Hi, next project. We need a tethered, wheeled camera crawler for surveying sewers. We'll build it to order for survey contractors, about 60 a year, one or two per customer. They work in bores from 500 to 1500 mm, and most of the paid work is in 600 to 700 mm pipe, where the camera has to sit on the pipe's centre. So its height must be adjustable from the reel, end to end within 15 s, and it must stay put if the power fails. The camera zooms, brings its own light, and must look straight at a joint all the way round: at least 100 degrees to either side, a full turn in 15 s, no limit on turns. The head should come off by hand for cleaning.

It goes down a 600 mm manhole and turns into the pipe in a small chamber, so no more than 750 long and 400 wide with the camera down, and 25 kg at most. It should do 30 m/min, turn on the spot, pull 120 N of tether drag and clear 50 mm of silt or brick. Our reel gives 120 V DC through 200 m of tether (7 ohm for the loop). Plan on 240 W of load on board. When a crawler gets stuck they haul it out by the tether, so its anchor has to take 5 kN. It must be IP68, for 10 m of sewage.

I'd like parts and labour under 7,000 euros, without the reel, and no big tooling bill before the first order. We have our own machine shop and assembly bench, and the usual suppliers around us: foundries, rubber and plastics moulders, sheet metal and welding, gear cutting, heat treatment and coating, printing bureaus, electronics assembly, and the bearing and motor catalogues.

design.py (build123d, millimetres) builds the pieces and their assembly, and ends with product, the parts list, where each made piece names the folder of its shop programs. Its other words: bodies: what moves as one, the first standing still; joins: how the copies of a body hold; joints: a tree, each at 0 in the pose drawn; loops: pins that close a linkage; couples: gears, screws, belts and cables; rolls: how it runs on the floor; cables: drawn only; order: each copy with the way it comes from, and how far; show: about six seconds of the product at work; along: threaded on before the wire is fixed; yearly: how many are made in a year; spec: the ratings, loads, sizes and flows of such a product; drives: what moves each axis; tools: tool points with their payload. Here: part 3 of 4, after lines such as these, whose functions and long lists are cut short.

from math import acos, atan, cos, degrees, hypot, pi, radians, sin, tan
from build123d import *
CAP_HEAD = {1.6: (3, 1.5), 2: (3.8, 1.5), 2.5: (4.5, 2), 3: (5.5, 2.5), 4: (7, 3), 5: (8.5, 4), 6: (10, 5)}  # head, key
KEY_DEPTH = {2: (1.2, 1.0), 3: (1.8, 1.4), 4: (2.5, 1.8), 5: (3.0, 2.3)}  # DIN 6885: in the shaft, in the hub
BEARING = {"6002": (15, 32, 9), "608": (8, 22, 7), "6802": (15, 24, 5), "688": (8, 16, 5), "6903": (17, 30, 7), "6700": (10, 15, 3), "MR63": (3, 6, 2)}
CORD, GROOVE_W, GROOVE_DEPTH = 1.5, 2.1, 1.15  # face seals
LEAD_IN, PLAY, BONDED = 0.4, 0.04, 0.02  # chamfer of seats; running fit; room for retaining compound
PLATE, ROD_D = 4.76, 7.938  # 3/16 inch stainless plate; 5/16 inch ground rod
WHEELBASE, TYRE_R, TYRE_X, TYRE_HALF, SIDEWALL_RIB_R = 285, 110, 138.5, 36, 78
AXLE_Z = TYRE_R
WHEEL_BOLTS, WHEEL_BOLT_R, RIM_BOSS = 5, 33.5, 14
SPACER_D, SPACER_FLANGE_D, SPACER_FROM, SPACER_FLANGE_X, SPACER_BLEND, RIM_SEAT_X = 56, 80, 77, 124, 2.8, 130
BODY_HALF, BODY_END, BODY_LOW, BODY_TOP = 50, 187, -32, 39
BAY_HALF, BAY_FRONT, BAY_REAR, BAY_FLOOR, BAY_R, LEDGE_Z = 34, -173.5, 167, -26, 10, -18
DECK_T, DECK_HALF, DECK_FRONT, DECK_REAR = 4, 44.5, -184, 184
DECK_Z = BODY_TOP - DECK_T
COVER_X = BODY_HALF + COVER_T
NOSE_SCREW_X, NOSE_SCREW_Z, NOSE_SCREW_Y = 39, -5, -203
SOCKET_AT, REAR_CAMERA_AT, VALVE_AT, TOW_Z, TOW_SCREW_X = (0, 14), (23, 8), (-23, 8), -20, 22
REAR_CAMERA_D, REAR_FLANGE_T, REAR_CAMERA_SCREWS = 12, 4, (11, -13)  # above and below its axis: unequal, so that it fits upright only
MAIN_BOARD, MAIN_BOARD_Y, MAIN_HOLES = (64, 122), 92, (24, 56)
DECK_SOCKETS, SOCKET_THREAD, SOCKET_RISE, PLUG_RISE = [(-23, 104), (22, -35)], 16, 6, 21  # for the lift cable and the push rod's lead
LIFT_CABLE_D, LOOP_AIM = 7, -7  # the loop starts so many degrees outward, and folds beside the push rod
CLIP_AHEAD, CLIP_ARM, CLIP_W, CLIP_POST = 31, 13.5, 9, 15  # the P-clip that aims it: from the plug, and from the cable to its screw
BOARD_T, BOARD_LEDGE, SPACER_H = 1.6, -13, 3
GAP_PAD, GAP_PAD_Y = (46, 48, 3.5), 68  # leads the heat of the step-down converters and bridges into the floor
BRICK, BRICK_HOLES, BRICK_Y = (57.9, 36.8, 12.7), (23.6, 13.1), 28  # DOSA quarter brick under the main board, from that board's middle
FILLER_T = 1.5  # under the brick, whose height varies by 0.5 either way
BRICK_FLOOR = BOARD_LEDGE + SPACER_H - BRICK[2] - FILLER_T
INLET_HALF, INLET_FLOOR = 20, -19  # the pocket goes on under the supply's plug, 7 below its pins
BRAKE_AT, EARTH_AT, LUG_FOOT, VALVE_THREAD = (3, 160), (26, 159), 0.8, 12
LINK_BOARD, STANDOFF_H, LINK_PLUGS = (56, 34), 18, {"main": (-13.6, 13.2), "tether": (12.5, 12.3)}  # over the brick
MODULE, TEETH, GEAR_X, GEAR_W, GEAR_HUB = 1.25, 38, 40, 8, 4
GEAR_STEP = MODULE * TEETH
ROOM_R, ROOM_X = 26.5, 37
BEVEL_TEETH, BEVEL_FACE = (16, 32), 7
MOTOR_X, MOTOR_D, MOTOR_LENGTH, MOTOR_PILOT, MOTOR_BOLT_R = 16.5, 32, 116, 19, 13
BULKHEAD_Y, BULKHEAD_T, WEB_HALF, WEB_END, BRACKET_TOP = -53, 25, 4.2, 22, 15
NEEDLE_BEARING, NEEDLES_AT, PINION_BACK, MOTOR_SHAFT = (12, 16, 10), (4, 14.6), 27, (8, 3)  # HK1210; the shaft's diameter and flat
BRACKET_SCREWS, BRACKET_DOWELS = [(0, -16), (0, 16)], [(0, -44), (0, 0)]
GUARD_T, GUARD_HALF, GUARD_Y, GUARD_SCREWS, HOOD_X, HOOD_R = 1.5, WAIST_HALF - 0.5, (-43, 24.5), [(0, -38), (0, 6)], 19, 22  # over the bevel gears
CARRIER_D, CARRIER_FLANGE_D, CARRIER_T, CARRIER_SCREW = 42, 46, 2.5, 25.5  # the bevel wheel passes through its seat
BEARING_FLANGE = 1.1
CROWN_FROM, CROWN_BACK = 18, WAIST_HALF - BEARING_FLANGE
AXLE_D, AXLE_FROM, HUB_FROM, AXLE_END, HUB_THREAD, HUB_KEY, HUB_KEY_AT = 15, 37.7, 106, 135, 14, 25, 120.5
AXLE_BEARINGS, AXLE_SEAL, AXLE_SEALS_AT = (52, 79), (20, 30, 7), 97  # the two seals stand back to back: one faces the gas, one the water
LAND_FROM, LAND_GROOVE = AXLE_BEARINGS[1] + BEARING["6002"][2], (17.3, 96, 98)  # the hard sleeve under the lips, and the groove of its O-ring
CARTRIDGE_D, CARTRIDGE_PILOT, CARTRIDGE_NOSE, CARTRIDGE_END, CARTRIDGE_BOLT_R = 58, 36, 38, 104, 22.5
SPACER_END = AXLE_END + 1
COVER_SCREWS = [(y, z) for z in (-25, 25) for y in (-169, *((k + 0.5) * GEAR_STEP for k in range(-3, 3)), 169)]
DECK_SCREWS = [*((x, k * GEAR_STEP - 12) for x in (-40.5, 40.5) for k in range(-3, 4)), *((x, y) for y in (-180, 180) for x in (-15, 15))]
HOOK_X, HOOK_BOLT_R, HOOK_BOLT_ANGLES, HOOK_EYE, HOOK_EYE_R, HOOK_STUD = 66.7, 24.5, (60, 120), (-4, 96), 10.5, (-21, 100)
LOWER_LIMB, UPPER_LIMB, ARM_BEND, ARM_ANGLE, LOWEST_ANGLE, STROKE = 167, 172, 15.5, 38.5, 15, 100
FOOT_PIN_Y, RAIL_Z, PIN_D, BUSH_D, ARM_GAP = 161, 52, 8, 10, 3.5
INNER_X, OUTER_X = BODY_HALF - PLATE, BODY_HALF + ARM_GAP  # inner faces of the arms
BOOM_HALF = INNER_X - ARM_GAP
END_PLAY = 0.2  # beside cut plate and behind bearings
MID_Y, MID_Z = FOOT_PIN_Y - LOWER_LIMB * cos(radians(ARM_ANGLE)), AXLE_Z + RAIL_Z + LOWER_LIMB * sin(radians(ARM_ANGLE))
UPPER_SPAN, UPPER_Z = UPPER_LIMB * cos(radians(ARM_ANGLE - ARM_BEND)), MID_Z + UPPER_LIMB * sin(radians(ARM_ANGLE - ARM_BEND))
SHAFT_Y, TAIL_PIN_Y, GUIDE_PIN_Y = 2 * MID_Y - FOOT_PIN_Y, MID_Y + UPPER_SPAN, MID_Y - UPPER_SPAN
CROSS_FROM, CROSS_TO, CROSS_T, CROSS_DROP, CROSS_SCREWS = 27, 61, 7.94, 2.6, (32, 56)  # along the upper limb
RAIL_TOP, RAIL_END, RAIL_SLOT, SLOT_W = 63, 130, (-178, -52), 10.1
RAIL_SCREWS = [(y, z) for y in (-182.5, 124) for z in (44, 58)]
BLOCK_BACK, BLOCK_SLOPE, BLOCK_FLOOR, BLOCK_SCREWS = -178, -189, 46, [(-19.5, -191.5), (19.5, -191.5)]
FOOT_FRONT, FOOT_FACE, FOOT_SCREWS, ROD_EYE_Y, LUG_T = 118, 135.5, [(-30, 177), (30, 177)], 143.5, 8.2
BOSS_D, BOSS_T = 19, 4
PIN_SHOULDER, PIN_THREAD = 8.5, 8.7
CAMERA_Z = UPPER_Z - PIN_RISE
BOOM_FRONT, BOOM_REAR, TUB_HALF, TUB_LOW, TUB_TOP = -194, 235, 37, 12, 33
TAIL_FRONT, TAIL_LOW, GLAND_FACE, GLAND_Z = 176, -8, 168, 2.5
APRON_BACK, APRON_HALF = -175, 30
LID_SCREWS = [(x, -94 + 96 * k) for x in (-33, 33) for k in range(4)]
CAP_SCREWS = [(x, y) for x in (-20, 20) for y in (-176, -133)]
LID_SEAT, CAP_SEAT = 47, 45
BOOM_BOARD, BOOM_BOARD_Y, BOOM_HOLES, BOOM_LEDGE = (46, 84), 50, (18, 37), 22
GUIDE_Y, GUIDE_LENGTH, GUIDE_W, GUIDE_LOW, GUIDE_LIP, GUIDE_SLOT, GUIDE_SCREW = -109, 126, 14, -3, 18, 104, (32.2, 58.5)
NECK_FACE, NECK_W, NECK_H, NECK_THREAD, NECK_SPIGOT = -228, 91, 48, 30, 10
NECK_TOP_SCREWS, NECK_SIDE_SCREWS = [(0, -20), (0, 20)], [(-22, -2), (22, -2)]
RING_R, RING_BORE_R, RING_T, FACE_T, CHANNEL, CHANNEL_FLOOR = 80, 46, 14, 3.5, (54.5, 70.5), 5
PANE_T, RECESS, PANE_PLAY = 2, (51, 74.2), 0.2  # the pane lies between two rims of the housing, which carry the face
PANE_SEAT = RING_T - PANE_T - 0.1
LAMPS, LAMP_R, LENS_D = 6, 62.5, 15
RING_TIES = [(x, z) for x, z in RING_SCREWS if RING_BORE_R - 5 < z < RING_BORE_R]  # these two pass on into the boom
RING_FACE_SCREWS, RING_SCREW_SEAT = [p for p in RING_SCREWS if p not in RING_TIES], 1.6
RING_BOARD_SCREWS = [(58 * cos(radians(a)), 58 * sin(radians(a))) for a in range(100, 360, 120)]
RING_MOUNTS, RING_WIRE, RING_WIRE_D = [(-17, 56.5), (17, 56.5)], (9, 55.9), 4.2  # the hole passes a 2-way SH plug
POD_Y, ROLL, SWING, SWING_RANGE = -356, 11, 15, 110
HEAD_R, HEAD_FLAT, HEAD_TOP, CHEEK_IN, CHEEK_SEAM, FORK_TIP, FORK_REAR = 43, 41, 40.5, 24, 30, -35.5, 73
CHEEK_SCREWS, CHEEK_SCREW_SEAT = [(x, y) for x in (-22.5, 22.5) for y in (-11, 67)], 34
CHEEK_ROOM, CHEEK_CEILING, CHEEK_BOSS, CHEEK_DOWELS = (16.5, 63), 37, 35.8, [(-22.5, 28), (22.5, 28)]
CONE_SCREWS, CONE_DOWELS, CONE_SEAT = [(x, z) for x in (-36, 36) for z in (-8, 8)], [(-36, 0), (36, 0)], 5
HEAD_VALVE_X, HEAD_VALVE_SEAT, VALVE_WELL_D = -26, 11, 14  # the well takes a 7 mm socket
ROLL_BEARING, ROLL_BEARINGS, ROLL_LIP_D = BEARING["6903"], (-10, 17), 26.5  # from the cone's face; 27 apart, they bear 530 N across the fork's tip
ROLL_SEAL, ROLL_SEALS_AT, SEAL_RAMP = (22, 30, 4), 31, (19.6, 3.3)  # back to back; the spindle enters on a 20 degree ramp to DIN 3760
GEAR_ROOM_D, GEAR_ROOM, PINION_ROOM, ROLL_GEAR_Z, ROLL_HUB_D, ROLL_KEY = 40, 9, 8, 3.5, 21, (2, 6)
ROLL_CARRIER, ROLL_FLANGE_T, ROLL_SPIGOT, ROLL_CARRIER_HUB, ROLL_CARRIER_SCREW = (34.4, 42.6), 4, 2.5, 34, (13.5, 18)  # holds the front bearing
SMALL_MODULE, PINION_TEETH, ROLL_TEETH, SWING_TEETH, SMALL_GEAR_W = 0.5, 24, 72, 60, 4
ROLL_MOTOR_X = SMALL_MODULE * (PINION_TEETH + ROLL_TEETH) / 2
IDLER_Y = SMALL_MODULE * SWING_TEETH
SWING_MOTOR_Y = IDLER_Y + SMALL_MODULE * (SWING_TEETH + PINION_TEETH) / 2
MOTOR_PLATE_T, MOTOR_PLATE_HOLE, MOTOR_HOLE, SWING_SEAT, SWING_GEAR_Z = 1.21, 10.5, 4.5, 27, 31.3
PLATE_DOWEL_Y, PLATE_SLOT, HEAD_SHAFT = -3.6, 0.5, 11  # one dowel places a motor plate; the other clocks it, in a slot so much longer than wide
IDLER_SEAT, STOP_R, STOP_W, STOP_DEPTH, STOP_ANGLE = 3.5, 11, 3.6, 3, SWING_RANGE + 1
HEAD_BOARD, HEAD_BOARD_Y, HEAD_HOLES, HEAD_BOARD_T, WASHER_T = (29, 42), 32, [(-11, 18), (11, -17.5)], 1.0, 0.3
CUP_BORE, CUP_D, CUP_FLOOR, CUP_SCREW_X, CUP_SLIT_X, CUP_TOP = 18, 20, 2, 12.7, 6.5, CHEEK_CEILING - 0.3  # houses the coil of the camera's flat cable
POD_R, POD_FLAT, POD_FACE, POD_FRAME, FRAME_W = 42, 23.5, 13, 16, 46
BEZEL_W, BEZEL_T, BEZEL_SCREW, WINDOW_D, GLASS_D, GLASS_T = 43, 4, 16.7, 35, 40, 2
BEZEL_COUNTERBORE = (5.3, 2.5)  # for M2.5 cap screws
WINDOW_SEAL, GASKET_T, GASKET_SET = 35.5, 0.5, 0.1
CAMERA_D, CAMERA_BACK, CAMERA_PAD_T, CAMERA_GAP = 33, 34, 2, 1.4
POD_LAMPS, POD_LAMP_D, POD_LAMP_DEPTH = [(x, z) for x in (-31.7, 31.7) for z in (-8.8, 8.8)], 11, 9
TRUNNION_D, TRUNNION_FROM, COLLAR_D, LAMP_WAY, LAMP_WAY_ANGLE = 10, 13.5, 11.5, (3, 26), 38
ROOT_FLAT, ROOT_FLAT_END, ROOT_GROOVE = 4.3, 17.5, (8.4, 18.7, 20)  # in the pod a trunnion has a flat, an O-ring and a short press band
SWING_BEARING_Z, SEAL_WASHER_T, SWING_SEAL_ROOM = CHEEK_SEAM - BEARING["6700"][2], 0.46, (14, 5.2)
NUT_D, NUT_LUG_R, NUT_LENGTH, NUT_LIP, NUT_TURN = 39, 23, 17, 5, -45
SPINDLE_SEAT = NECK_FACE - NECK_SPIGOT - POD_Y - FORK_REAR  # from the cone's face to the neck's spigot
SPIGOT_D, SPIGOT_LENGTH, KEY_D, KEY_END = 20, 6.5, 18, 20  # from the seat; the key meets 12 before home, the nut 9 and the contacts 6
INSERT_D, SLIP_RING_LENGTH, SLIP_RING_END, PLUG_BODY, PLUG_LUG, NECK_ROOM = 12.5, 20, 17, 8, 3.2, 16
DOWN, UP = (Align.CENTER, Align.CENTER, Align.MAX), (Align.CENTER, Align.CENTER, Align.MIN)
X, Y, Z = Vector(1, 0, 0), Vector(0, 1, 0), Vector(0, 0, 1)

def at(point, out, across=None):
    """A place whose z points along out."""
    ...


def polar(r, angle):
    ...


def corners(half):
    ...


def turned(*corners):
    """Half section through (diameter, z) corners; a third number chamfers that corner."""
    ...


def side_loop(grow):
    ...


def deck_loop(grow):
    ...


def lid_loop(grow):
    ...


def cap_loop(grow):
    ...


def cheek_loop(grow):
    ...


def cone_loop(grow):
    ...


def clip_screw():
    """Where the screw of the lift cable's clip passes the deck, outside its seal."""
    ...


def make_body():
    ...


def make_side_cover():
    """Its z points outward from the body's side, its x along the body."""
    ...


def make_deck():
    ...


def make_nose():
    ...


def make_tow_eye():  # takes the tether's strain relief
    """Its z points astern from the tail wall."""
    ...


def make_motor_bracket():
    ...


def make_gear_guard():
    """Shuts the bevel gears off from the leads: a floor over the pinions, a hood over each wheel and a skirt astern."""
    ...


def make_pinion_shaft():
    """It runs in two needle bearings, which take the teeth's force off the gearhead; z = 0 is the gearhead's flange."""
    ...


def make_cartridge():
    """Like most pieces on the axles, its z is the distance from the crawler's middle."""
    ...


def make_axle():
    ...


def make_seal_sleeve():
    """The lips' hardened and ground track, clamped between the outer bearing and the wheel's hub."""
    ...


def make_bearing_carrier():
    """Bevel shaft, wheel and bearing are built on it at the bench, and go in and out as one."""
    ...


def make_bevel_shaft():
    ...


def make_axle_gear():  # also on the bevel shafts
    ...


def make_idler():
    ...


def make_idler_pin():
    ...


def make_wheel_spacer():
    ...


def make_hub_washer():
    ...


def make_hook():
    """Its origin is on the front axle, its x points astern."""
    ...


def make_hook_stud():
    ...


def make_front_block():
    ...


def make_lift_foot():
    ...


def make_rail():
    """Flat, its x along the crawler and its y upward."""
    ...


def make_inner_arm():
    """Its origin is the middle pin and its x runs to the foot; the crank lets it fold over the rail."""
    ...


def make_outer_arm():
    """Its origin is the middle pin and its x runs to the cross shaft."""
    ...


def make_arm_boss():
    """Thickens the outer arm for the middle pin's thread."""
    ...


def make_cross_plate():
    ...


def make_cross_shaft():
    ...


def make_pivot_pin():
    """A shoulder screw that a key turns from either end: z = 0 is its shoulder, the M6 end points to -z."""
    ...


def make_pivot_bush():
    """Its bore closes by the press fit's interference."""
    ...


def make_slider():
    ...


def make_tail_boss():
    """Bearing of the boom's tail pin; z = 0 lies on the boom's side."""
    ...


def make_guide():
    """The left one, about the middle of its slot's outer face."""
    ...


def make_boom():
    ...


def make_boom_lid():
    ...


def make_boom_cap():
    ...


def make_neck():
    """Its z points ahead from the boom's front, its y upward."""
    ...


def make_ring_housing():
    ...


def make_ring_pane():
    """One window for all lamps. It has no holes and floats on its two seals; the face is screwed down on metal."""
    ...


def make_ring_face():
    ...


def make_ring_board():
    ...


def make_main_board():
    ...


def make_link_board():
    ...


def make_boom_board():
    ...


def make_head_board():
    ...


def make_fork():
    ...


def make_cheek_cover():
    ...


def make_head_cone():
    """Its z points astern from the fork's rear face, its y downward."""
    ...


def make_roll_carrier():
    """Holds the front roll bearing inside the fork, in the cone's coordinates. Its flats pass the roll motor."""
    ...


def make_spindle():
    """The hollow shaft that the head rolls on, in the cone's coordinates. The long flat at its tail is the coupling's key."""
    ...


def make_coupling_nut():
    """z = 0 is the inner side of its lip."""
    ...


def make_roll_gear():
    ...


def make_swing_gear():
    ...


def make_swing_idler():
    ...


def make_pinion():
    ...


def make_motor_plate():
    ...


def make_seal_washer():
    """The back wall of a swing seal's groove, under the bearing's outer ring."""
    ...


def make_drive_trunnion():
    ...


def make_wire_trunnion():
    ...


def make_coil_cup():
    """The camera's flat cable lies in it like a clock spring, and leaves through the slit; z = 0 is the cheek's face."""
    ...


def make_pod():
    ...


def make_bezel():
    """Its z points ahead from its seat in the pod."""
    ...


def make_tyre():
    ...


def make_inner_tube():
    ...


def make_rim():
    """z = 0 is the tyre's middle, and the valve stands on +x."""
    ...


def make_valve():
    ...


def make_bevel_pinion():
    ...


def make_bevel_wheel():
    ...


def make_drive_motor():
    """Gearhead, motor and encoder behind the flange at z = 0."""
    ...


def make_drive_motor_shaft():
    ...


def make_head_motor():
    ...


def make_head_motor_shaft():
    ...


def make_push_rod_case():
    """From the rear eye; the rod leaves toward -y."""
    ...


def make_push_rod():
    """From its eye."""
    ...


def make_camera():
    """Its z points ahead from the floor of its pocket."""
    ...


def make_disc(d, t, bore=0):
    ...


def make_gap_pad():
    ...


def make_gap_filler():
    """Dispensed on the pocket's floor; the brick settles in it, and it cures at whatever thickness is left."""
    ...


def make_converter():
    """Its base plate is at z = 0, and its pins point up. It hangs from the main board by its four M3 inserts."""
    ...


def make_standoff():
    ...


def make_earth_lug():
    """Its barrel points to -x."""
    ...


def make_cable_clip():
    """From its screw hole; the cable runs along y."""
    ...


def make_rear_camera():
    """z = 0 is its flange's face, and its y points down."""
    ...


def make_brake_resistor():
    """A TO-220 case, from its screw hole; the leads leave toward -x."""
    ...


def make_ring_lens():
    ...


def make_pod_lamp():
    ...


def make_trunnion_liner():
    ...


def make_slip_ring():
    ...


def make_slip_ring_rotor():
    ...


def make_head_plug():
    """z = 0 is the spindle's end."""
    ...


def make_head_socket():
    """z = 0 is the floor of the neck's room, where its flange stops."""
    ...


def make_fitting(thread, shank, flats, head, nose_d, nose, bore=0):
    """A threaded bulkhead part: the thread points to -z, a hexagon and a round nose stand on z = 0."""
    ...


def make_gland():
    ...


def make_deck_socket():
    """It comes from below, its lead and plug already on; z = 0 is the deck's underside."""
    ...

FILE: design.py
def make_deck_plug():
    """z = 0 is the deck's top; the cable leaves toward -y."""
    with BuildPart() as plug:
        revolve(turned((0, 0), (12, 0, 0.5), (12, SOCKET_RISE + 0.5), (15, SOCKET_RISE + 0.5, 0.5), (15, 14, 0.5), (12, 14), (12, PLUG_RISE + 5.5, 2), (0, PLUG_RISE + 5.5)), Axis.Z)
        with Locations(at((0, 0, PLUG_RISE), -Y)):
            Cylinder(5, 20, align=UP)
    return plug.part


def make_socket_nut():
    with BuildPart() as nut:
        with BuildSketch():
            RegularPolygon(9.5, 6, major_radius=False, rotation=30)
            Circle(SOCKET_THREAD / 2, mode=Mode.SUBTRACT)
        extrude(amount=3)
    return nut.part


def make_bearing_ring(name, inner, flange=0):
    bore, outside, width = BEARING[name]
    split_d = bore + 0.32 * (outside - bore)
    with BuildPart() as ring:
        if inner:
            revolve(turned((bore, 0, 0.3), (split_d, 0), (split_d, width), (bore, width, 0.3)), Axis.Z)
        else:
            rim = [(outside + 2, 0), (outside + 2, flange), (outside, flange)] if flange else [(outside, 0, 0.3)]
            revolve(turned((split_d + 0.1, 0.3), (outside - 0.6 * (outside - split_d), 0.3), (outside - 0.6 * (outside - split_d), 0), *rim, (outside, width, 0.3),
                           (outside - 0.6 * (outside - split_d), width), (outside - 0.6 * (outside - split_d), width - 0.3), (split_d + 0.1, width - 0.3)), Axis.Z)
    return ring.part


def make_lip_seal(bore, outside, width):
    """Its back is at z = 0; it holds pressure that comes from +z."""
    with BuildPart() as seal:
        revolve(turned((bore + 1, 0), (outside, 0, 0.3), (outside, width), (outside - 2, width), (outside - 2, 1.2), (bore + 2, 1.2), (bore + 1.6, width - 1), (bore - 0.3, width - 1.5)), Axis.Z)
    return seal.part


def make_o_ring(bore, cord=CORD):
    with BuildPart() as ring:
        Torus((bore + cord) / 2, cord / 2)
    return ring.part


def make_cord(loop):
    """A seal cord, joined to a ring."""
    way = loop(0).outer_wire()
    with BuildPart() as cord:
        with BuildSketch(Plane(way @ 0, z_dir=way % 0)):
            Circle(CORD / 2)
        sweep(path=way)
    return cord.part


def make_circlip(groove_d):
    with BuildPart() as clip:
        with BuildSketch():
            with Locations((-0.4, 0)):
                Circle(groove_d / 2 + 1.8)
            with PolarLocations(groove_d / 2 + 1.8, 2, -16, 64):
                Circle(1.7)
                Circle(0.85, mode=Mode.SUBTRACT)
            Circle(groove_d / 2, mode=Mode.SUBTRACT)
            Rectangle(groove_d, 1.5, align=(Align.MIN, Align.CENTER), mode=Mode.SUBTRACT)
        extrude(amount=1)
    return clip.part


def make_key(size, length):
    """It lies along z and stands out toward +x."""
    with BuildPart() as key:
        with BuildSketch(Plane((0, 0, 0), Z, X)):
            SlotOverall(length, size)
        extrude(amount=size)
    return key.part


def make_dowel(d, length):
    with BuildPart() as dowel:
        revolve(turned((0, 0), (d, 0, d / 10), (d, length, d / 10), (0, length)), Axis.Z)
    return dowel.part


def make_screw(standard, d, length):
    head, key = CAP_HEAD[d]
    tip = [(0, -length), (d, -length, d / 8)]
    if standard == "ISO4762":
        top, shape = d, [(d, 0), (head, 0), (head, d, d / 10)]
    elif standard == "ISO7380":
        top, key, shape = 0.55 * d, 0.62 * d, [(d, 0), (1.9 * d, 0), (1.9 * d, 0.1 * d), (1.6 * d, 0.32 * d), (d, 0.55 * d)]
    else:
        top, key, shape = 0, 0.62 * d, [(d, -0.62 * d), (2.24 * d, 0)]
    with BuildPart() as screw:
        revolve(turned(*tip, *shape, (0, top)), Axis.Z)
        with BuildSketch(Plane.XY.offset(top)):
            RegularPolygon(key / 2, 6, major_radius=False)
        extrude(amount=-0.45 * d, mode=Mode.SUBTRACT)
    return screw.part


# ---- Where the copies stand
def meshed(phase, teeth, mate, toward):
    """The angle of a gear that meshes, in the direction toward, with one that stands at phase."""
    return toward + 180 + 180 / mate - (phase - toward) * teeth / mate


def axis(s, k, angle):
    """On the axis of gear k of side s, turned by angle from astern toward the top."""
    return at((0, k * GEAR_STEP, AXLE_Z), X * s, (0, *polar(1, angle)))


def outward(s, x, y, z):
    return at((s * x, y, z), X * s, Y * s)


def plate_at(s, x, y, z, along, side=1):
    """A plate whose inner face lies at x on side s."""
    return at((s * x + (0 if s == side else s * PLATE), y, z), X * side, along)


def lifted(z):
    return Pos(0, 0, z)


SIDES, FLIP = (1, -1), Rot(180, 0, 0)
CHASSIS, BOOM = lifted(AXLE_Z), lifted(CAMERA_Z)
TOOTH = 360 / TEETH
WHEELS = [axis(s, k, teeth * TOOTH) for s, k, teeth in ((1, -3, -6), (1, 3, 1), (-1, -3, 15), (-1, 3, 8))]
CARTRIDGES = [outward(s, 0, e * WHEELBASE / 2, AXLE_Z) for s in SIDES for e in (-1, 1)]
IDLERS = [axis(s, k, TOOTH / 2 * (k % 2 == 0)) for s in SIDES for k in (-2, -1, 1, 2)]
BEVELS = [axis(s, 0, TOOTH / 2) for s in SIDES]
CARRIERS = [outward(s, 0, 0, AXLE_Z) for s in SIDES]
MOTORS = [at((s * MOTOR_X, BULKHEAD_Y, AXLE_Z), Y) for s in SIDES]
PINION_TURN = TOOTH + 180 / BEVEL_TEETH[0]
PINION_WAYS = [(s * cos(radians(PINION_TURN)), 0, -sin(radians(PINION_TURN))) for s in SIDES]
ROTORS = [at(m.position, Y, way) for m, way in zip(MOTORS, PINION_WAYS)]
INNER_WAY, OUTER_WAY = (0, *polar(1, -ARM_ANGLE)), (0, *polar(1, 180 + ARM_ANGLE))
CROSS = Pos(0, MID_Y, MID_Z) * Rot(ARM_BEND - ARM_ANGLE, 0, 0) * Pos(0, -(CROSS_FROM + CROSS_TO) / 2, -CROSS_DROP)
RAIL_LEVEL = AXLE_Z + RAIL_Z
RING = BOOM * at((0, BOOM_FRONT, 0), -Y)
RING_FACE = RING * lifted(RING_T)
SPINDLE = Pos(0, POD_Y, CAMERA_Z) * at((0, FORK_REAR, 0), Y)
HEAD = Pos(0, POD_Y, CAMERA_Z) * Rot(0, ROLL, 0)
CONE, POD = HEAD * at((0, FORK_REAR, 0), Y), HEAD * Rot(0, 0, SWING)
CHEEKS, TRUNNIONS = [HEAD, HEAD * Rot(0, 180, 0)], [POD, POD * FLIP]
BEZEL = POD * at((0, BEZEL_T - POD_FRAME, 0), -Y)
IDLER_TURN = meshed(SWING, SWING_TEETH, SWING_TEETH, 90)
HEAD_MOTORS = [CONE * Pos(ROLL_MOTOR_X, 0, -MOTOR_PLATE_T) * Rot(0, 0, 90), HEAD * Pos(0, SWING_MOTOR_Y, SWING_SEAT)]
HEAD_ROTORS = [m * Rot(0, 0, a) for m, a in zip(HEAD_MOTORS, (meshed(-ROLL, ROLL_TEETH, PINION_TEETH, 0) - 90, meshed(IDLER_TURN, SWING_TEETH, PINION_TEETH, 90)))]
HEAD_BOARD_AT = HEAD * at((0, HEAD_BOARD_Y, -CHEEK_SEAM - WASHER_T), -Z)
BOARD_POSTS = [Pos(x, MAIN_BOARD_Y + y, AXLE_Z + BOARD_LEDGE) for x, y in corners(MAIN_HOLES)] + [Pos(x, BOOM_BOARD_Y + y, CAMERA_Z + BOOM_LEDGE) for x, y in corners(BOOM_HOLES)]
CONVERTER = CHASSIS * Pos(0, MAIN_BOARD_Y + BRICK_Y, BRICK_FLOOR + FILLER_T)
LINK_BOARD_AT = CONVERTER * lifted(BRICK[2] + BOARD_T + STANDOFF_H)
REAR_CAMERA = CHASSIS * at((REAR_CAMERA_AT[0], BODY_END, REAR_CAMERA_AT[1]), Y)
CLIP = CHASSIS * Pos(*clip_screw(), BODY_TOP + CLIP_POST) * Rot(0, 0, LOOP_AIM)
DECK_PLUGS = [CHASSIS * Pos(x, y, BODY_TOP) * Rot(0, 0, a) for (x, y), a in zip(DECK_SOCKETS, (LOOP_AIM, 180))]
PINION_ENDS = [m * lifted(z) for m, z in zip(HEAD_MOTORS, (PINION_ROOM + MOTOR_PLATE_T, CHEEK_BOSS - SWING_SEAT))]
SUNK = CORD / 2 - GROOVE_DEPTH  # a seal's middle, from the face that holds its groove
RING_LAMPS = [Pos(*polar(LAMP_R, 90 + 360 * k / LAMPS)) for k in range(LAMPS)]

if __name__ == "__main__":
    from functools import cache

    screw, bearing, o_ring, key, dowel = map(cache, (make_screw, make_bearing_ring, make_o_ring, make_key, make_dowel))

    def copies(piece, places):
        return [place * piece for place in places]

    assembly = Compound(children=[
        CHASSIS * make_body(),  # Body-1

        *copies(make_side_cover(), [outward(s, BODY_HALF, 0, AXLE_Z) for s in SIDES]),  # Side cover
        *copies(make_cord(side_loop), [outward(s, BODY_HALF + SUNK, 0, AXLE_Z) for s in SIDES]),  # Side seal
        *copies(screw("ISO7380", 4, 12), [outward(s, COVER_X, y, AXLE_Z + z) for s in SIDES for y, z in COVER_SCREWS]),  # Side cover screw
        CHASSIS * lifted(DECK_Z) * make_deck(),  # Deck-1
        CHASSIS * lifted(DECK_Z + SUNK) * make_cord(deck_loop),  # Deck seal-1
        *copies(screw("ISO10642", 3, 10), [Pos(x, y, AXLE_Z + BODY_TOP) for x, y in DECK_SCREWS]),  # Deck screw
        *copies(make_deck_socket(), [p * lifted(-DECK_T) for p in DECK_PLUGS]),  # Deck socket
        *copies(make_socket_nut(), DECK_PLUGS),  # Deck socket nut
        *copies(make_deck_plug(), DECK_PLUGS),  # Deck plug
        CLIP * make_cable_clip(),  # Cable clip-1
        CLIP * lifted(-CLIP_POST) * make_disc(7, CLIP_POST, 3.2),  # Clip post-1
        CLIP * lifted(1) * screw("ISO4762", 3, 25),  # Clip screw-1
        CHASSIS * make_nose(),  # Nose-1
        *copies(screw("ISO4762", 5, 25), [at((s * NOSE_SCREW_X, NOSE_SCREW_Y, AXLE_Z + NOSE_SCREW_Z), -Y) for s in SIDES]),  # Nose screw
        at((SOCKET_AT[0], BODY_END, AXLE_Z + SOCKET_AT[1]), Y) * make_fitting(16, 20, 20, 6, 18, 16, 14),  # Tether socket-1
        CHASSIS * Pos(*EARTH_AT, BOARD_LEDGE) * make_earth_lug(),  # Earth lug-1
        CHASSIS * Pos(*EARTH_AT, BOARD_LEDGE + LUG_FOOT) * screw("ISO4762", 4, 8),  # Earth screw-1
        REAR_CAMERA * make_rear_camera(),  # Rear camera-1
        REAR_CAMERA * lifted(-SUNK) * o_ring(REAR_CAMERA_D + 1),  # Rear camera seal-1
        *copies(screw("ISO4762", 3, 10), [REAR_CAMERA * Pos(0, -z, REAR_FLANGE_T) for z in REAR_CAMERA_SCREWS]),  # Rear camera screw
        *copies(make_fitting(VALVE_THREAD, 8, 14, 4, 9, 10), [CHASSIS * at((VALVE_AT[0], BODY_END, VALVE_AT[1]), Y), BOOM * at((0, BOOM_REAR, GLAND_Z), Y)]),  # Fill valve
        at((0, BODY_END, AXLE_Z + TOW_Z), Y) * make_tow_eye(),  # Tow eye-1
        *copies(screw("ISO4762", 6, 20), [at((s * TOW_SCREW_X, BODY_END + 8, AXLE_Z + TOW_Z), Y) for s in SIDES]),  # Tow eye screw
        Pos(0, MAIN_BOARD_Y, AXLE_Z + BOARD_LEDGE + SPACER_H) * make_main_board(),  # Main board-1
        CONVERTER * make_converter(),  # Converter-1
        CONVERTER * make_gap_filler(),  # Gap filler-1
        *copies(make_standoff(), [LINK_BOARD_AT * Pos(x, y, -STANDOFF_H) for x, y in corners(BRICK_HOLES)]),  # Standoff
        LINK_BOARD_AT * make_link_board(),  # Link board-1
        *copies(screw("ISO4762", 3, 6), [LINK_BOARD_AT * Pos(x, y, BOARD_T) for x, y in corners(BRICK_HOLES)]),  # Link board screw
        Pos(*BRAKE_AT, AXLE_Z + INLET_FLOOR) * make_brake_resistor(),  # Brake resistor-1
        Pos(*BRAKE_AT, AXLE_Z + INLET_FLOOR + 3.2) * screw("ISO4762", 3, 8),  # Brake resistor screw-1
        Pos(0, GAP_PAD_Y, AXLE_Z + BOARD_LEDGE) * make_gap_pad(),  # Gap pad-1
        *copies(make_disc(6, SPACER_H, 3.2), BOARD_POSTS),  # Board spacer
        *copies(screw("ISO4762", 3, 10), [post * lifted(SPACER_H + BOARD_T) for post in BOARD_POSTS]),  # Board screw

        CHASSIS * make_motor_bracket(),  # Motor bracket-1
        *copies(screw("ISO4762", 4, 40), [Pos(x, y, AXLE_Z + BRACKET_TOP) for x, y in BRACKET_SCREWS]),  # Bracket screw
        *copies(dowel(4, 10), [Pos(x, y, AXLE_Z + LEDGE_Z - 6) for x, y in BRACKET_DOWELS]),  # Bracket dowel
        CHASSIS * make_gear_guard(),  # Gear guard-1
        *copies(screw("ISO4762", 3, 6), [Pos(x, y, AXLE_Z + BRACKET_TOP + GUARD_T) for x, y in GUARD_SCREWS]),  # Guard screw
        *copies(make_drive_motor(), MOTORS),  # Drive motor
        *copies(make_drive_motor_shaft(), ROTORS),  # Drive motor shaft
        *copies(make_pinion_shaft(), ROTORS),  # Pinion shaft
        *copies(make_disc(*NEEDLE_BEARING[1:], NEEDLE_BEARING[0] + BONDED), [m * lifted(z) for m in MOTORS for z in NEEDLES_AT]),  # Needle bearing
        *copies(make_disc(18, 1, 12.2), [m * lifted(BULKHEAD_T) for m in MOTORS]),  # Thrust washer
        *copies(screw("ISO4762", 3, 30), [m * Pos(*polar(MOTOR_BOLT_R, a), BULKHEAD_T) for m in MOTORS for a in range(45, 360, 90)]),  # Drive motor screw
        *copies(make_bevel_pinion(), [at((s * MOTOR_X, 0, AXLE_Z), -Y, way) for s, way in zip(SIDES, PINION_WAYS)]),  # Bevel pinion
        *copies(make_bevel_wheel(), [b * lifted(MOTOR_X) for b in BEVELS]),  # Bevel wheel
        *copies(make_bevel_shaft(), BEVELS),  # Bevel shaft
        *copies(key(3, 10), [b * Pos(5 - KEY_DEPTH[3][0], 0, CROWN_BACK - 6.5) for b in BEVELS]),  # Bevel key
        *copies(bearing("688", True), [b * lifted(WEB_HALF + BEARING_FLANGE) * FLIP for b in BEVELS]),  # Web bearing inner
        *copies(bearing("688", False, BEARING_FLANGE), [b * lifted(WEB_HALF + BEARING_FLANGE) * FLIP for b in BEVELS]),  # Web bearing outer
        *copies(make_bearing_carrier(), CARRIERS),  # Bearing carrier
        *copies(screw("ISO10642", 3, 8), [c * Pos(e * CARRIER_SCREW, 0, ROOM_X + CARRIER_T) for c in CARRIERS for e in SIDES]),  # Carrier screw
        *copies(bearing("6802", True), [b * lifted(CROWN_BACK) for b in BEVELS]),  # Wall bearing inner
        *copies(bearing("6802", False, BEARING_FLANGE), [b * lifted(CROWN_BACK) for b in BEVELS]),  # Wall bearing outer
        *copies(make_axle_gear(), [w * lifted(GEAR_X) for w in WHEELS] + [b * lifted(GEAR_X + GEAR_W) * FLIP for b in BEVELS]),  # Axle gear
        *copies(key(5, 10), [p * Pos(AXLE_D / 2 - KEY_DEPTH[5][0], 0, z) for places, z in ((WHEELS, GEAR_X + 6), (BEVELS, GEAR_X + GEAR_W - 6)) for p in places]),  # Gear key
        *copies(make_circlip(14.3), [w * lifted(GEAR_X - 1) for w in WHEELS] + [b * lifted(GEAR_X + GEAR_W) for b in BEVELS]),  # Gear circlip
        *copies(make_idler(), [i * lifted(GEAR_X) for i in IDLERS]),  # Idler
        *copies(make_idler_pin(), IDLERS),  # Idler pin
        *copies(bearing("608", True), [i * lifted(GEAR_X + 1) for i in IDLERS]),  # Idler bearing inner
        *copies(bearing("608", False), [i * lifted(GEAR_X + 1) for i in IDLERS]),  # Idler bearing outer
        *copies(make_cartridge(), CARTRIDGES),  # Cartridge
        *copies(o_ring(52), [c * lifted(COVER_X - SUNK) for c in CARTRIDGES]),  # Cartridge seal
        *copies(screw("ISO10642", 3, 10), [c * Pos(*polar(CARTRIDGE_BOLT_R, a), BODY_HALF) * FLIP for c in CARTRIDGES for a in range(30, 360, 60)]),  # Cartridge screw
        *copies(make_axle(), WHEELS),  # Axle
        *copies(bearing("6002", True), [w * lifted(x) for w in WHEELS for x in AXLE_BEARINGS]),  # Axle bearing inner
        *copies(bearing("6002", False), [w * lifted(x) for w in WHEELS for x in AXLE_BEARINGS]),  # Axle bearing outer
        *copies(make_lip_seal(*AXLE_SEAL), [c * lifted(AXLE_SEALS_AT) * turn for c in CARTRIDGES for turn in (FLIP, Rot())]),  # Axle seal
        *copies(make_seal_sleeve(), WHEELS),  # Seal sleeve
        *copies(o_ring(AXLE_D), [w * lifted(sum(LAND_GROOVE[1:]) / 2) for w in WHEELS]),  # Sleeve seal
        *copies(key(5, HUB_KEY), [w * Pos(AXLE_D / 2 - KEY_DEPTH[5][0], 0, HUB_KEY_AT) for w in WHEELS]),  # Wheel key
        *copies(make_wheel_spacer(), WHEELS),  # Wheel spacer
        *copies(make_hub_washer(), [w * lifted(SPACER_END) for w in WHEELS]),  # Hub washer
        *copies(screw("ISO4762", 6, 16), [w * lifted(SPACER_END + 3) for w in WHEELS]),  # Hub screw
        *copies(make_rim(), [w * lifted(TYRE_X) for w in WHEELS]),  # Rim
        *copies(make_tyre(), [w * lifted(TYRE_X) for w in WHEELS]),  # Tyre
        *copies(make_inner_tube(), [w * lifted(TYRE_X) for w in WHEELS]),  # Inner tube
        *copies(make_valve(), [w * lifted(TYRE_X) for w in WHEELS]),  # Tyre valve
        *copies(screw("ISO4762", 5, 20), [w * Pos(*polar(WHEEL_BOLT_R, (k + 0.5) * 360 / WHEEL_BOLTS), RIM_SEAT_X + RIM_BOSS) for w in WHEELS for k in range(WHEEL_BOLTS)]),  # Wheel bolt
        *copies(make_hook(), [plate_at(s, HOOK_X, -WHEELBASE / 2, AXLE_Z, Y) for s in SIDES]),  # Hook
        *copies(make_hook_stud(), [outward(s, HOOK_X + PLATE, HOOK_STUD[0] - WHEELBASE / 2, AXLE_Z + HOOK_STUD[1]) for s in SIDES]),  # Hook stud
        *copies(screw("ISO4762", 4, 10), [c * Pos(*polar(HOOK_BOLT_R, a), HOOK_X + PLATE) for c in CARTRIDGES[::2] for a in HOOK_BOLT_ANGLES]),  # Hook screw

        CHASSIS * make_front_block(),  # Front block-1
        *copies(screw("ISO4762", 4, 16), [Pos(x, y, AXLE_Z + BLOCK_FLOOR) for x, y in BLOCK_SCREWS]),  # Front block screw
        CHASSIS * make_lift_foot(),  # Lift foot-1
        *copies(screw("ISO4762", 5, 30), [Pos(x, y, AXLE_Z + RAIL_TOP - 8) for x, y in FOOT_SCREWS]),  # Lift foot screw
        *copies(make_rail(), [plate_at(s, INNER_X, 0, AXLE_Z, Y) for s in SIDES]),  # Rail
        *copies(screw("ISO7380", 4, 12), [outward(s, BODY_HALF, y, AXLE_Z + z) for s in SIDES for y, z in RAIL_SCREWS]),  # Rail screw
        Pos(0, ROD_EYE_Y, RAIL_LEVEL) * make_push_rod_case(),  # Push rod case-1
        Pos(0, SHAFT_Y, RAIL_LEVEL) * make_push_rod(),  # Push rod-1
        at((-5, SHAFT_Y, RAIL_LEVEL), X) * make_disc(BUSH_D, 10, PIN_D),  # Push rod bush-1
        at((0, SHAFT_Y, RAIL_LEVEL), X) * make_cross_shaft(),  # Cross shaft-1
        *copies(screw("ISO7380", 5, 12), [outward(s, OUTER_X + PLATE, SHAFT_Y, RAIL_LEVEL) for s in SIDES]),  # Cross shaft screw
        *copies(make_inner_arm(), [plate_at(s, INNER_X, MID_Y, MID_Z, INNER_WAY) for s in SIDES]),  # Inner arm
        *copies(make_outer_arm(), [plate_at(s, OUTER_X, MID_Y, MID_Z, OUTER_WAY, -1) for s in SIDES]),  # Outer arm
        *copies(make_arm_boss(), [outward(s, OUTER_X + PLATE, MID_Y, MID_Z) for s in SIDES]),  # Arm boss
        CROSS * make_cross_plate(),  # Cross plate-1
        *copies(screw("ISO7380", 4, 10), [CROSS * outward(s, BODY_HALF, (CROSS_FROM + CROSS_TO) / 2 - along, 0) for s in SIDES for along in CROSS_SCREWS]),  # Cross plate screw
        *copies(make_pivot_bush(), [outward(s, INNER_X, FOOT_PIN_Y, RAIL_LEVEL) for s in SIDES] + [outward(s, BODY_HALF, MID_Y, MID_Z) * FLIP for s in SIDES]),  # Pivot bush
        *copies(make_pivot_pin(), [outward(s, BOOM_HALF, FOOT_PIN_Y, RAIL_LEVEL) for s in SIDES] + [outward(s, OUTER_X, MID_Y, MID_Z) * FLIP for s in SIDES]
                + [Pos(0, ROD_EYE_Y, RAIL_LEVEL - LUG_T / 2)]),  # Pivot pin
        *copies(make_slider(), [outward(s, x, y, z) * FLIP for x, y, z in ((BODY_HALF + END_PLAY / 2, SHAFT_Y, RAIL_LEVEL), (BOOM_HALF + END_PLAY / 2, GUIDE_PIN_Y, UPPER_Z)) for s in SIDES]),  # Slider
        *copies(dowel(PIN_D, 20), [outward(s, BODY_HALF, GUIDE_PIN_Y, UPPER_Z) * FLIP for s in SIDES]),  # Guide pin
        *copies(dowel(PIN_D, 28), [outward(s, OUTER_X + PLATE, TAIL_PIN_Y, UPPER_Z) * FLIP for s in SIDES]),  # Tail pin

        BOOM * make_boom(),  # Boom-1
        *copies(make_tail_boss(), [outward(s, TUB_HALF, TAIL_PIN_Y, UPPER_Z) for s in SIDES]),  # Tail boss
        *copies(make_guide(), [at((s * BOOM_HALF, GUIDE_Y, UPPER_Z), Z, X * s) for s in SIDES]),  # Guide
        *copies(screw("ISO4762", 4, 25), [at((x, GUIDE_Y + y, CAMERA_Z + GUIDE_LOW), -Z) for x, y in corners(GUIDE_SCREW)]),  # Guide screw
        BOOM * at((0, GLAND_FACE, GLAND_Z), -Y) * make_gland(),  # Boom gland-1
        Pos(0, BOOM_BOARD_Y, CAMERA_Z + BOOM_LEDGE + SPACER_H) * make_boom_board(),  # Boom board-1
        BOOM * make_boom_lid(),  # Boom lid-1
        BOOM * lifted(TUB_TOP + SUNK) * make_cord(lid_loop),  # Lid seal-1
        *copies(screw("ISO4762", 3, 20), [Pos(x, y, CAMERA_Z + LID_SEAT) for x, y in LID_SCREWS]),  # Lid screw
        BOOM * make_boom_cap(),  # Boom cap-1
        BOOM * lifted(TUB_TOP + SUNK) * make_cord(cap_loop),  # Cap seal-1
        *copies(screw("ISO4762", 4, 20), [Pos(x, y, CAMERA_Z + CAP_SEAT) for x, y in CAP_SCREWS]),  # Cap screw
        RING * make_neck(),  # Neck-1
        RING * lifted(-SUNK) * o_ring(28),  # Neck seal-1
        *copies(screw("ISO4762", 3, 30), [RING * Pos(x, y, 26) for x, y in NECK_TOP_SCREWS]),  # Neck front screw
        *copies(screw("ISO4762", 4, 25), [BOOM * at((x, APRON_BACK, z), Y) for x, z in NECK_SIDE_SCREWS]),  # Neck rear screw
        RING * lifted(NECK_ROOM) * make_head_socket(),  # Head socket-1
        RING * make_ring_housing(),  # Ring housing-1
        *copies(screw("ISO10642", 3, 10), [RING * Pos(x, y, CHANNEL_FLOOR) for x, y in RING_MOUNTS]),  # Ring mount screw
        *copies(o_ring(3.5), [RING * Pos(x, y, -SUNK) for x, y in RING_MOUNTS]),  # Ring mount seal
        RING * Pos(*RING_WIRE, -SUNK) * o_ring(4.5),  # Ring lead seal-1
        RING * Pos(*RING_WIRE, CHANNEL_FLOOR - 12) * make_disc(RING_WIRE_D + 0.2, 12, 2),  # Ring lead sleeve-1
        RING * lifted(CHANNEL_FLOOR) * make_ring_board(),  # Ring board-1
        *copies(screw("ISO4762", 2, 4), [RING * Pos(x, y, CHANNEL_FLOOR + BOARD_T) for x, y in RING_BOARD_SCREWS]),  # Ring board screw
        *copies(make_ring_lens(), [RING * lamp * lifted(CHANNEL_FLOOR + BOARD_T) for lamp in RING_LAMPS]),  # Ring lens
        RING * lifted(PANE_SEAT + SUNK) * o_ring(103),  # Ring inner seal-1
        RING * lifted(PANE_SEAT + SUNK) * o_ring(144),  # Ring outer seal-1
        RING_FACE * lifted(-PANE_T) * make_ring_pane(),  # Ring pane-1
        RING_FACE * make_ring_face(),  # Ring face-1
        *copies(screw("ISO4762", 2.5, 8), [RING_FACE * Pos(x, y, FACE_T - RING_SCREW_SEAT) for x, y in RING_FACE_SCREWS]),  # Ring screw
        *copies(screw("ISO4762", 2.5, 20), [RING_FACE * Pos(x, y, FACE_T - RING_SCREW_SEAT) for x, y in RING_TIES]),  # Ring tie screw

        SPINDLE * make_spindle(),  # Spindle-1
        SPINDLE * lifted(SPINDLE_SEAT - 3) * Rot(0, 0, NUT_TURN) * make_coupling_nut(),  # Coupling nut-1
        SPINDLE * lifted(SPINDLE_SEAT + 3) * o_ring(17.5),  # Spindle seal-1
        SPINDLE * lifted(SPINDLE_SEAT + KEY_END) * make_head_plug(),  # Head plug-1
        SPINDLE * lifted(SLIP_RING_END - SLIP_RING_LENGTH) * make_slip_ring(),  # Slip ring stator-1
        CONE * lifted(SLIP_RING_END - SLIP_RING_LENGTH) * make_slip_ring_rotor(),  # Slip ring rotor-1
        SPINDLE * lifted(ROLL_GEAR_Z) * make_roll_gear(),  # Roll gear-1
        SPINDLE * Pos(ROLL_BEARING[0] / 2 - KEY_DEPTH[ROLL_KEY[0]][0], 0, ROLL_GEAR_Z + SMALL_GEAR_W / 2) * key(*ROLL_KEY),  # Roll key-1
        SPINDLE * lifted(ROLL_BEARINGS[0] - 1) * Rot(0, 0, 180) * make_circlip(16.2),  # Roll circlip-1
        *copies(bearing("6903", True), [SPINDLE * lifted(z) for z in ROLL_BEARINGS]),  # Roll bearing inner
        *copies(bearing("6903", False), [CONE * lifted(z) for z in ROLL_BEARINGS]),  # Roll bearing outer
        *copies(make_lip_seal(*ROLL_SEAL), [CONE * lifted(ROLL_SEALS_AT) * turn for turn in (FLIP, Rot())]),  # Roll seal
        CONE * make_head_cone(),  # Head cone-1
        CONE * make_roll_carrier(),  # Roll carrier-1
        *copies(screw("ISO4762", 2.5, 10), [CONE * Pos(x, y, -ROLL_FLANGE_T) * FLIP for x, y in corners(ROLL_CARRIER_SCREW)]),  # Roll carrier screw
        CONE * lifted(SUNK) * make_cord(cone_loop),  # Cone seal-1
        *copies(dowel(3, 8), [CONE * Pos(x, y, -5) for x, y in CONE_DOWELS]),  # Cone dowel
        *copies(screw("ISO4762", 2.5, 10), [CONE * Pos(x, y, CONE_SEAT) for x, y in CONE_SCREWS]),  # Cone screw
        CONE * Pos(HEAD_VALVE_X, 0, HEAD_VALVE_SEAT) * make_fitting(5, 6, 7, 3, 5.5, 7),  # Head valve-1
        HEAD * make_fork(),  # Fork-1
        *copies(make_motor_plate(), HEAD_MOTORS),  # Motor plate
        *copies(make_head_motor(), HEAD_MOTORS),  # Head motor
        *copies(make_head_motor_shaft(), HEAD_ROTORS),  # Head motor shaft
        *copies(make_pinion(), [r * lifted(z) for r, z in zip(HEAD_ROTORS, (ROLL_GEAR_Z + MOTOR_PLATE_T, SWING_GEAR_Z - SWING_SEAT))]),  # Pinion
        *copies(bearing("MR63", True), PINION_ENDS),  # Pinion bearing inner
        *copies(bearing("MR63", False), PINION_ENDS),  # Pinion bearing outer
        *copies(dowel(2, 6), [m * Pos(e * MOTOR_PLATE_HOLE, PLATE_DOWEL_Y, z) for m, z in zip(HEAD_MOTORS, (MOTOR_PLATE_T - 2, -4)) for e in SIDES]),  # Motor plate dowel
        *copies(screw("ISO4762", 1.6, 3), [m * Pos(e * MOTOR_HOLE, 0, MOTOR_PLATE_T) for m in HEAD_MOTORS for e in SIDES]),  # Head motor screw
        *copies(screw("ISO4762", 2, 5), [HEAD_MOTORS[0] * Pos(e * MOTOR_PLATE_HOLE, 0) * FLIP for e in SIDES]
                + [HEAD_MOTORS[1] * Pos(e * MOTOR_PLATE_HOLE, 0, MOTOR_PLATE_T) for e in SIDES]),  # Motor plate screw
        HEAD * Pos(0, IDLER_Y, CHEEK_SEAM - IDLER_SEAT) * dowel(4, 10),  # Swing idler pin-1
        HEAD * Pos(0, IDLER_Y, SWING_GEAR_Z + SMALL_GEAR_W) * Rot(0, 0, IDLER_TURN) * FLIP * make_swing_idler(),  # Swing idler-1
        POD * lifted(SWING_GEAR_Z + SMALL_GEAR_W) * FLIP * make_swing_gear(),  # Swing gear-1
        POD * Pos(0, STOP_R, SWING_GEAR_Z + SMALL_GEAR_W - 8) * dowel(3, 8),  # Swing stop pin-1
        TRUNNIONS[0] * make_drive_trunnion(),  # Drive trunnion-1
        TRUNNIONS[1] * make_wire_trunnion(),  # Wire trunnion-1
        TRUNNIONS[1] * make_trunnion_liner(),  # Trunnion liner-1
        CHEEKS[1] * lifted(CHEEK_SEAM) * make_coil_cup(),  # Coil cup-1
        *copies(screw("ISO4762", 2, 5), [CHEEKS[1] * Pos(s * CUP_SCREW_X, 0, CHEEK_SEAM + CUP_FLOOR) for s in SIDES]),  # Coil cup screw
        *copies(o_ring(8, 1), [t * lifted(sum(ROOT_GROOVE[1:]) / 2) for t in TRUNNIONS]),  # Root seal
        *copies(o_ring(COLLAR_D), [c * lifted(CHEEK_SEAM - SWING_SEAL_ROOM[1] + CORD / 2) for c in CHEEKS]),  # Trunnion seal
        *copies(make_seal_washer(), [c * lifted(SWING_BEARING_Z - SEAL_WASHER_T) for c in CHEEKS]),  # Seal washer
        *copies(bearing("6700", True), [t * lifted(SWING_BEARING_Z) for t in TRUNNIONS]),  # Swing bearing inner
        *copies(bearing("6700", False), [c * lifted(SWING_BEARING_Z) for c in CHEEKS]),  # Swing bearing outer
        HEAD_BOARD_AT * make_head_board(),  # Head board-1
        *copies(make_disc(5, WASHER_T, 2.2), [HEAD_BOARD_AT * Pos(x, y, -WASHER_T) for x, y in HEAD_HOLES]),  # Head board washer
        *copies(screw("ISO4762", 2, 4), [HEAD_BOARD_AT * Pos(x, y, HEAD_BOARD_T) for x, y in HEAD_HOLES]),  # Head board screw
        *copies(make_cheek_cover(), CHEEKS),  # Cheek cover
        *copies(dowel(2, 6), [c * Pos(x, y, CHEEK_SEAM - 3) for c in CHEEKS for x, y in CHEEK_DOWELS]),  # Cheek dowel
        *copies(make_cord(cheek_loop), [c * lifted(CHEEK_SEAM + SUNK) for c in CHEEKS]),  # Cheek seal
        *copies(screw("ISO4762", 2.5, 8), [c * Pos(x, y, CHEEK_SCREW_SEAT) for c in CHEEKS for x, y in CHEEK_SCREWS]),  # Cheek screw
        POD * make_pod(),  # Pod-1
        POD * at((0, CAMERA_BACK, 0), -Y) * make_camera(),  # Camera-1

        BEZEL * lifted(-CAMERA_PAD_T) * make_disc(CAMERA_D - 1, CAMERA_PAD_T, 26),  # Camera pad-1
        *copies(make_pod_lamp(), [POD * at((x, POD_LAMP_DEPTH - POD_FACE, z), -Y) for x, z in POD_LAMPS]),  # Pod lamp
        BEZEL * lifted(SUNK) * o_ring(WINDOW_SEAL),  # Window seal-1
        BEZEL * make_disc(GLASS_D, GLASS_T),  # Window-1
        BEZEL * lifted(GLASS_T) * make_disc(GLASS_D, GASKET_T, WINDOW_D),  # Window gasket-1
        BEZEL * make_bezel(),  # Bezel-1
        *copies(screw("ISO4762", 2.5, 6), [BEZEL * Pos(x, y, BEZEL_T - BEZEL_COUNTERBORE[1]) for x, y in corners((BEZEL_SCREW, BEZEL_SCREW))]),  # Bezel screw
    ])


# ---- The product
def n(piece, *numbers):
    return [f"{piece}-{k}" for k in numbers or (1,)]


def row(piece, count, group=0):
    """The copies of one group, where each group has count of them."""
    return n(piece, *range(group * count + 1, (group + 1) * count + 1))


def spot(place, *point):
    return list((place * Pos(*point)).position)


def way(place, *direction):
    return list((place * Pos(*direction)).position - place.position)


def made(name, material, finish, **more):
    return {name: {"folder": name.lower().replace(" ", "_"), "material": material, "finish": finish, **more}}


def thread(male, d, pitch, z0, z1, x=0, y=0):
    return {"male": male, "d": d, "pitch": pitch, "from": [x, y, z0], "to": [x, y, z1]}


def unit(name, finish, material, grams, **more):
    return {"bought": name, "finish": finish, "material": material, "grams": grams, **more}


def seal(name):
    return {"bought": name, "finish": "black rubber", "material": "rubber NBR"}


ALLOY, STAINLESS, BAR, CASE_STEEL, BRASS = "aluminium 6061-T6", "stainless steel 304", "stainless steel 303", "case-hardening steel 16MnCr5", "brass C360"
PIN_STEEL, SHAFT_STEEL = "stainless steel 420", "alloy steel 42CrMo4"  # both bought hardened and tempered to 30 HRC, and turned as they are
WHEEL = "pneumatic scooter wheel 9 x 3.50-4 on a ten-spoke alloy rim"
DRIVE_MOTOR = "DC motor 30 mm, 24 V 75 W, 10700 rpm, with 32 mm planetary gearhead 111:1 and encoder"
HEAD_MOTOR = "DC motor 12 mm, 12 V 1 W, with gearhead 1000:1, 15 rpm, 0.3 N m, two-channel encoder and slip clutch"
PUSH_ROD = ("submersible electric push rod actuator 12 V 20 W, 500 N, 100 mm stroke, 8 mm/s, IP68 to 20 m while moving, double rod seal with scraper, "
            "self-locking screw, limit switches and Hall counter")  # 2 bar covers the robot's 1 bar and the suction of its own stroke
SLIP_RING = "capsule slip ring 12.5 mm, 12 ways, 2 A"
BEVELS_BOUGHT = "hardened straight bevel gear, module 1.25"
# A2-70. They go in with medium threadlocker, as do the pivot pins; but all screws of the light ring are nylon-patched and go in dry, since threadlocker
# cracks its pane, and the earth screw goes in dry on a toothed lug and masked metal.
FASTENERS = {
    "ISO7380 M4x12": ["Side cover screw", "Rail screw"], "ISO7380 M4x10": ["Cross plate screw"], "ISO7380 M5x12": ["Cross shaft screw"],
    "ISO10642 M3x8": ["Carrier screw"], "ISO10642 M3x10": ["Deck screw", "Cartridge screw", "Ring mount screw"],
    "ISO4762 M1.6x3": ["Head motor screw"], "ISO4762 M2x4": ["Head board screw", "Ring board screw"], "ISO4762 M2x5": ["Motor plate screw", "Coil cup screw"],
    "ISO4762 M2.5x6": ["Bezel screw"], "ISO4762 M3x6": ["Link board screw", "Guard screw"], "ISO4762 M3x25": ["Clip screw"], "ISO4762 M4x8": ["Earth screw"],
    "ISO4762 M2.5x8": ["Cheek screw", "Ring screw"], "ISO4762 M2.5x10": ["Cone screw", "Roll carrier screw"], "ISO4762 M2.5x20": ["Ring tie screw"], "ISO4762 M3x8": ["Brake resistor screw"],
    "ISO4762 M3x10": ["Board screw", "Rear camera screw"], "ISO4762 M3x20": ["Lid screw"], "ISO4762 M3x30": ["Neck front screw", "Drive motor screw"], "ISO4762 M4x10": ["Hook screw"],
    "ISO4762 M4x16": ["Front block screw"], "ISO4762 M4x20": ["Cap screw"], "ISO4762 M4x25": ["Guide screw", "Neck rear screw"], "ISO4762 M4x40": ["Bracket screw"],
    "ISO4762 M5x20": ["Wheel bolt"], "ISO4762 M5x25": ["Nose screw"], "ISO4762 M5x30": ["Lift foot screw"], "ISO4762 M6x16": ["Hub screw"], "ISO4762 M6x20": ["Tow eye screw"],
    "ISO2338 8x20": ["Guide pin"], "ISO2338 8x28": ["Tail pin"], "ISO2338 2x6": ["Motor plate dowel", "Cheek dowel"], "ISO2338 3x8": ["Cone dowel", "Swing stop pin"],
    "ISO2338 4x10": ["Swing idler pin", "Bracket dowel"],
}
PIECES = {name: {"bought": size, "finish": "stainless steel", "material": STAINLESS} for size, names in FASTENERS.items() for name in names}
for names, material, finish in (
        (["Body", "Side cover", "Deck", "Nose", "Front block", "Motor bracket", "Boom", "Boom lid", "Boom cap", "Ring housing", "Ring face", "Head cone", "Fork", "Cheek cover",
          "Pod", "Wheel spacer", "Bearing carrier"], ALLOY, "aluminium"),
        (["Bezel"], ALLOY, "black paint"),
        (["Hook", "Rail", "Inner arm", "Cross plate", "Guide", "Tow eye", "Motor plate", "Hook stud", "Seal washer"], STAINLESS, "stainless steel"),
        (["Cartridge", "Axle", "Hub washer", "Drive trunnion", "Wire trunnion", "Idler pin"], BAR, "stainless steel"),
        (["Cross shaft", "Spindle", "Seal sleeve"], PIN_STEEL, "stainless steel"), (["Bevel shaft"], SHAFT_STEEL, "steel"),
        (["Axle gear", "Idler", "Pinion shaft"], CASE_STEEL, "steel"),
        (["Roll gear", "Swing gear", "Swing idler", "Pinion"], BRASS, "brass"),
        (["Pivot bush", "Tail boss"], "phosphor bronze", "nickel"),
        (["Slider"], "acetal (POM)", "black plastic"), (["Ring pane"], "PC", "clear"),
        (["Main board", "Boom board", "Head board"], "FR4", "green plastic"), (["Ring board"], "FR4", "white plastic")):
    for name in names:
        PIECES |= made(name, material, finish)
PIECES |= made("Pivot pin", PIN_STEEL, "stainless steel", threads=[thread(True, 6, 1, -1.6, -PIN_THREAD)])
PIECES |= made("Outer arm", STAINLESS, "stainless steel", threads=[thread(False, 6, 1, 0, PLATE)])
PIECES |= made("Arm boss", STAINLESS, "stainless steel", threads=[thread(False, 6, 1, 0, BOSS_T)])
PIECES |= made("Lift foot", ALLOY, "aluminium", threads=[thread(False, 6, 1, RAIL_Z - LUG_T / 2, BODY_TOP, 0, ROD_EYE_Y)]
               + [{"male": False, "d": 6, "pitch": 1, "from": [s * BOOM_HALF, FOOT_PIN_Y, RAIL_Z], "to": [s * (BOOM_HALF - 10), FOOT_PIN_Y, RAIL_Z]} for s in SIDES])
PIECES |= made("Neck", ALLOY, "aluminium", threads=[thread(True, NECK_THREAD, 1.5, BOOM_FRONT - NECK_FACE + 3, BOOM_FRONT - NECK_FACE + NECK_SPIGOT)])
PIECES |= made("Coupling nut", BAR, "stainless steel", threads=[thread(False, NECK_THREAD, 1.5, 3, NUT_LENGTH - NUT_LIP)])
PIECES |= made("Roll carrier", ALLOY, "aluminium") | made("Link board", "FR4", "green plastic") | made("Gear guard", "PA12", "white plastic") | made("Coil cup", "PA12", "white plastic")
for name, size in (("Axle", "BEARING 6002"), ("Idler", "BEARING 608"), ("Roll", "BEARING 6903")):
    PIECES |= {f"{name} bearing {ring}": {"bought": size} for ring in ("inner", "outer")}
for name, size, grams in (("Web", "flanged ball bearing F688 8x16x5", 2), ("Wall", "flanged ball bearing F6802 15x24x5", 4), ("Swing", "ball bearing 6700 10x15x3", 0.6),
                          ("Pinion", "ball bearing MR63 3x6x2", 0.1)):
    PIECES |= {f"{name} bearing {ring}": unit(size, "steel", "bearing steel 100Cr6", grams) for ring in ("inner", "outer")}
PIECES |= {name: seal(f"ORING {bore}x{CORD}") for name, bore in (("Cartridge seal", 52), ("Ring mount seal", 3.5), ("Neck seal", 28), ("Ring lead seal", 4.5), ("Ring inner seal", 103),
                                                                  ("Ring outer seal", 144), ("Spindle seal", 17.5), ("Trunnion seal", COLLAR_D), ("Window seal", WINDOW_SEAL), ("Sleeve seal", AXLE_D),
                                                                  ("Rear camera seal", REAR_CAMERA_D + 1))}
PIECES |= {name: seal("O-ring cord 1.5 NBR, vulcanised to a ring") for name in ("Side seal", "Deck seal", "Lid seal", "Cap seal", "Cone seal", "Cheek seal")}
PIECES |= {name: unit(f"parallel key DIN 6885 A {size}", "steel", steel, grams)
           for name, size, steel, grams in (("Bevel key", "3x3x10", "steel C45", 0.7), ("Gear key", "5x5x10", "steel C45", 1.8), ("Wheel key", "5x5x25", STAINLESS, 4.7),
                                            ("Roll key", "2x2x6", "steel C45", 0.2))}
PIECES |= {
    "Axle seal": seal("rotary lip seal 20x30x7 NBR"), "Roll seal": seal("rotary lip seal 22x30x4 NBR"), "Window gasket": seal("flat seal 35x40x0.5 NBR"), "Root seal": seal("ORING 8x1"),
    "Gear circlip": unit("circlip DIN 471 15x1", "blackened steel", "spring steel", 1, flexible=True),
    "Roll circlip": unit("circlip DIN 471 17x1", "blackened steel", "spring steel", 1, flexible=True),
    "Rim": unit(WHEEL, "aluminium", "aluminium A356", 370, inside="black paint"), "Tyre": unit(WHEEL, "black rubber", "rubber NR", 680),
    "Inner tube": unit(WHEEL, "black rubber", "rubber", 100), "Tyre valve": unit(WHEEL, "brass", BRASS, 10),
    "Drive motor": unit(DRIVE_MOTOR, "blackened steel", "steel", 520, threads=[thread(False, 3, 0.5, 0, -6, *polar(MOTOR_BOLT_R, a)) for a in range(45, 360, 90)]),
    "Drive motor shaft": unit(DRIVE_MOTOR, "steel", "steel", 12),
    "Bevel pinion": unit(BEVELS_BOUGHT + ", 16 teeth, bored to order", "steel", CASE_STEEL, 16), "Bevel wheel": unit(BEVELS_BOUGHT + ", 32 teeth", "steel", CASE_STEEL, 50),
    "Needle bearing": unit("drawn cup needle bearing HK1210 12x16x10", "steel", "bearing steel 100Cr6", 4.6),
    "Thrust washer": unit("thrust washer 12x18x1, sintered bronze", "bronze", "sintered bronze", 1),
    "Head motor": unit(HEAD_MOTOR, "steel", "steel", 13, threads=[thread(False, 1.6, 0.35, 0, -2.5, e * MOTOR_HOLE) for e in SIDES]),
    "Head motor shaft": unit(HEAD_MOTOR, "steel", "steel", 1),
    "Push rod case": unit(PUSH_ROD, "aluminium", ALLOY, 380), "Push rod": unit(PUSH_ROD, "stainless steel", STAINLESS, 90),
    "Push rod bush": unit(PUSH_ROD, "bronze", "sintered bronze", 2),
    "Trunnion liner": unit("silicone sleeve 5x7x22.7, its end slit", "black rubber", "silicone", 0.5), "Ring lead sleeve": unit("slit silicone sleeve 2x4.4x12", "black rubber", "silicone", 0.15),
    "Slip ring stator": unit(SLIP_RING, "black plastic", "PBT-GF30", 6), "Slip ring rotor": unit(SLIP_RING, "black plastic", "PBT-GF30", 1),
    "Head plug": unit("sealed 12-way plug insert with key lug, 2 A", "black plastic", "PBT-GF30", 3), "Head socket": unit("sealed 12-way socket insert with flat and flange, 2 A", "black plastic", "PBT-GF30", 4),
    "Camera": unit("zoom camera module 2.1 MP, 10x, 12 V 3 W, with lamp output and socket for flat cable", "black plastic", "PC", 60),
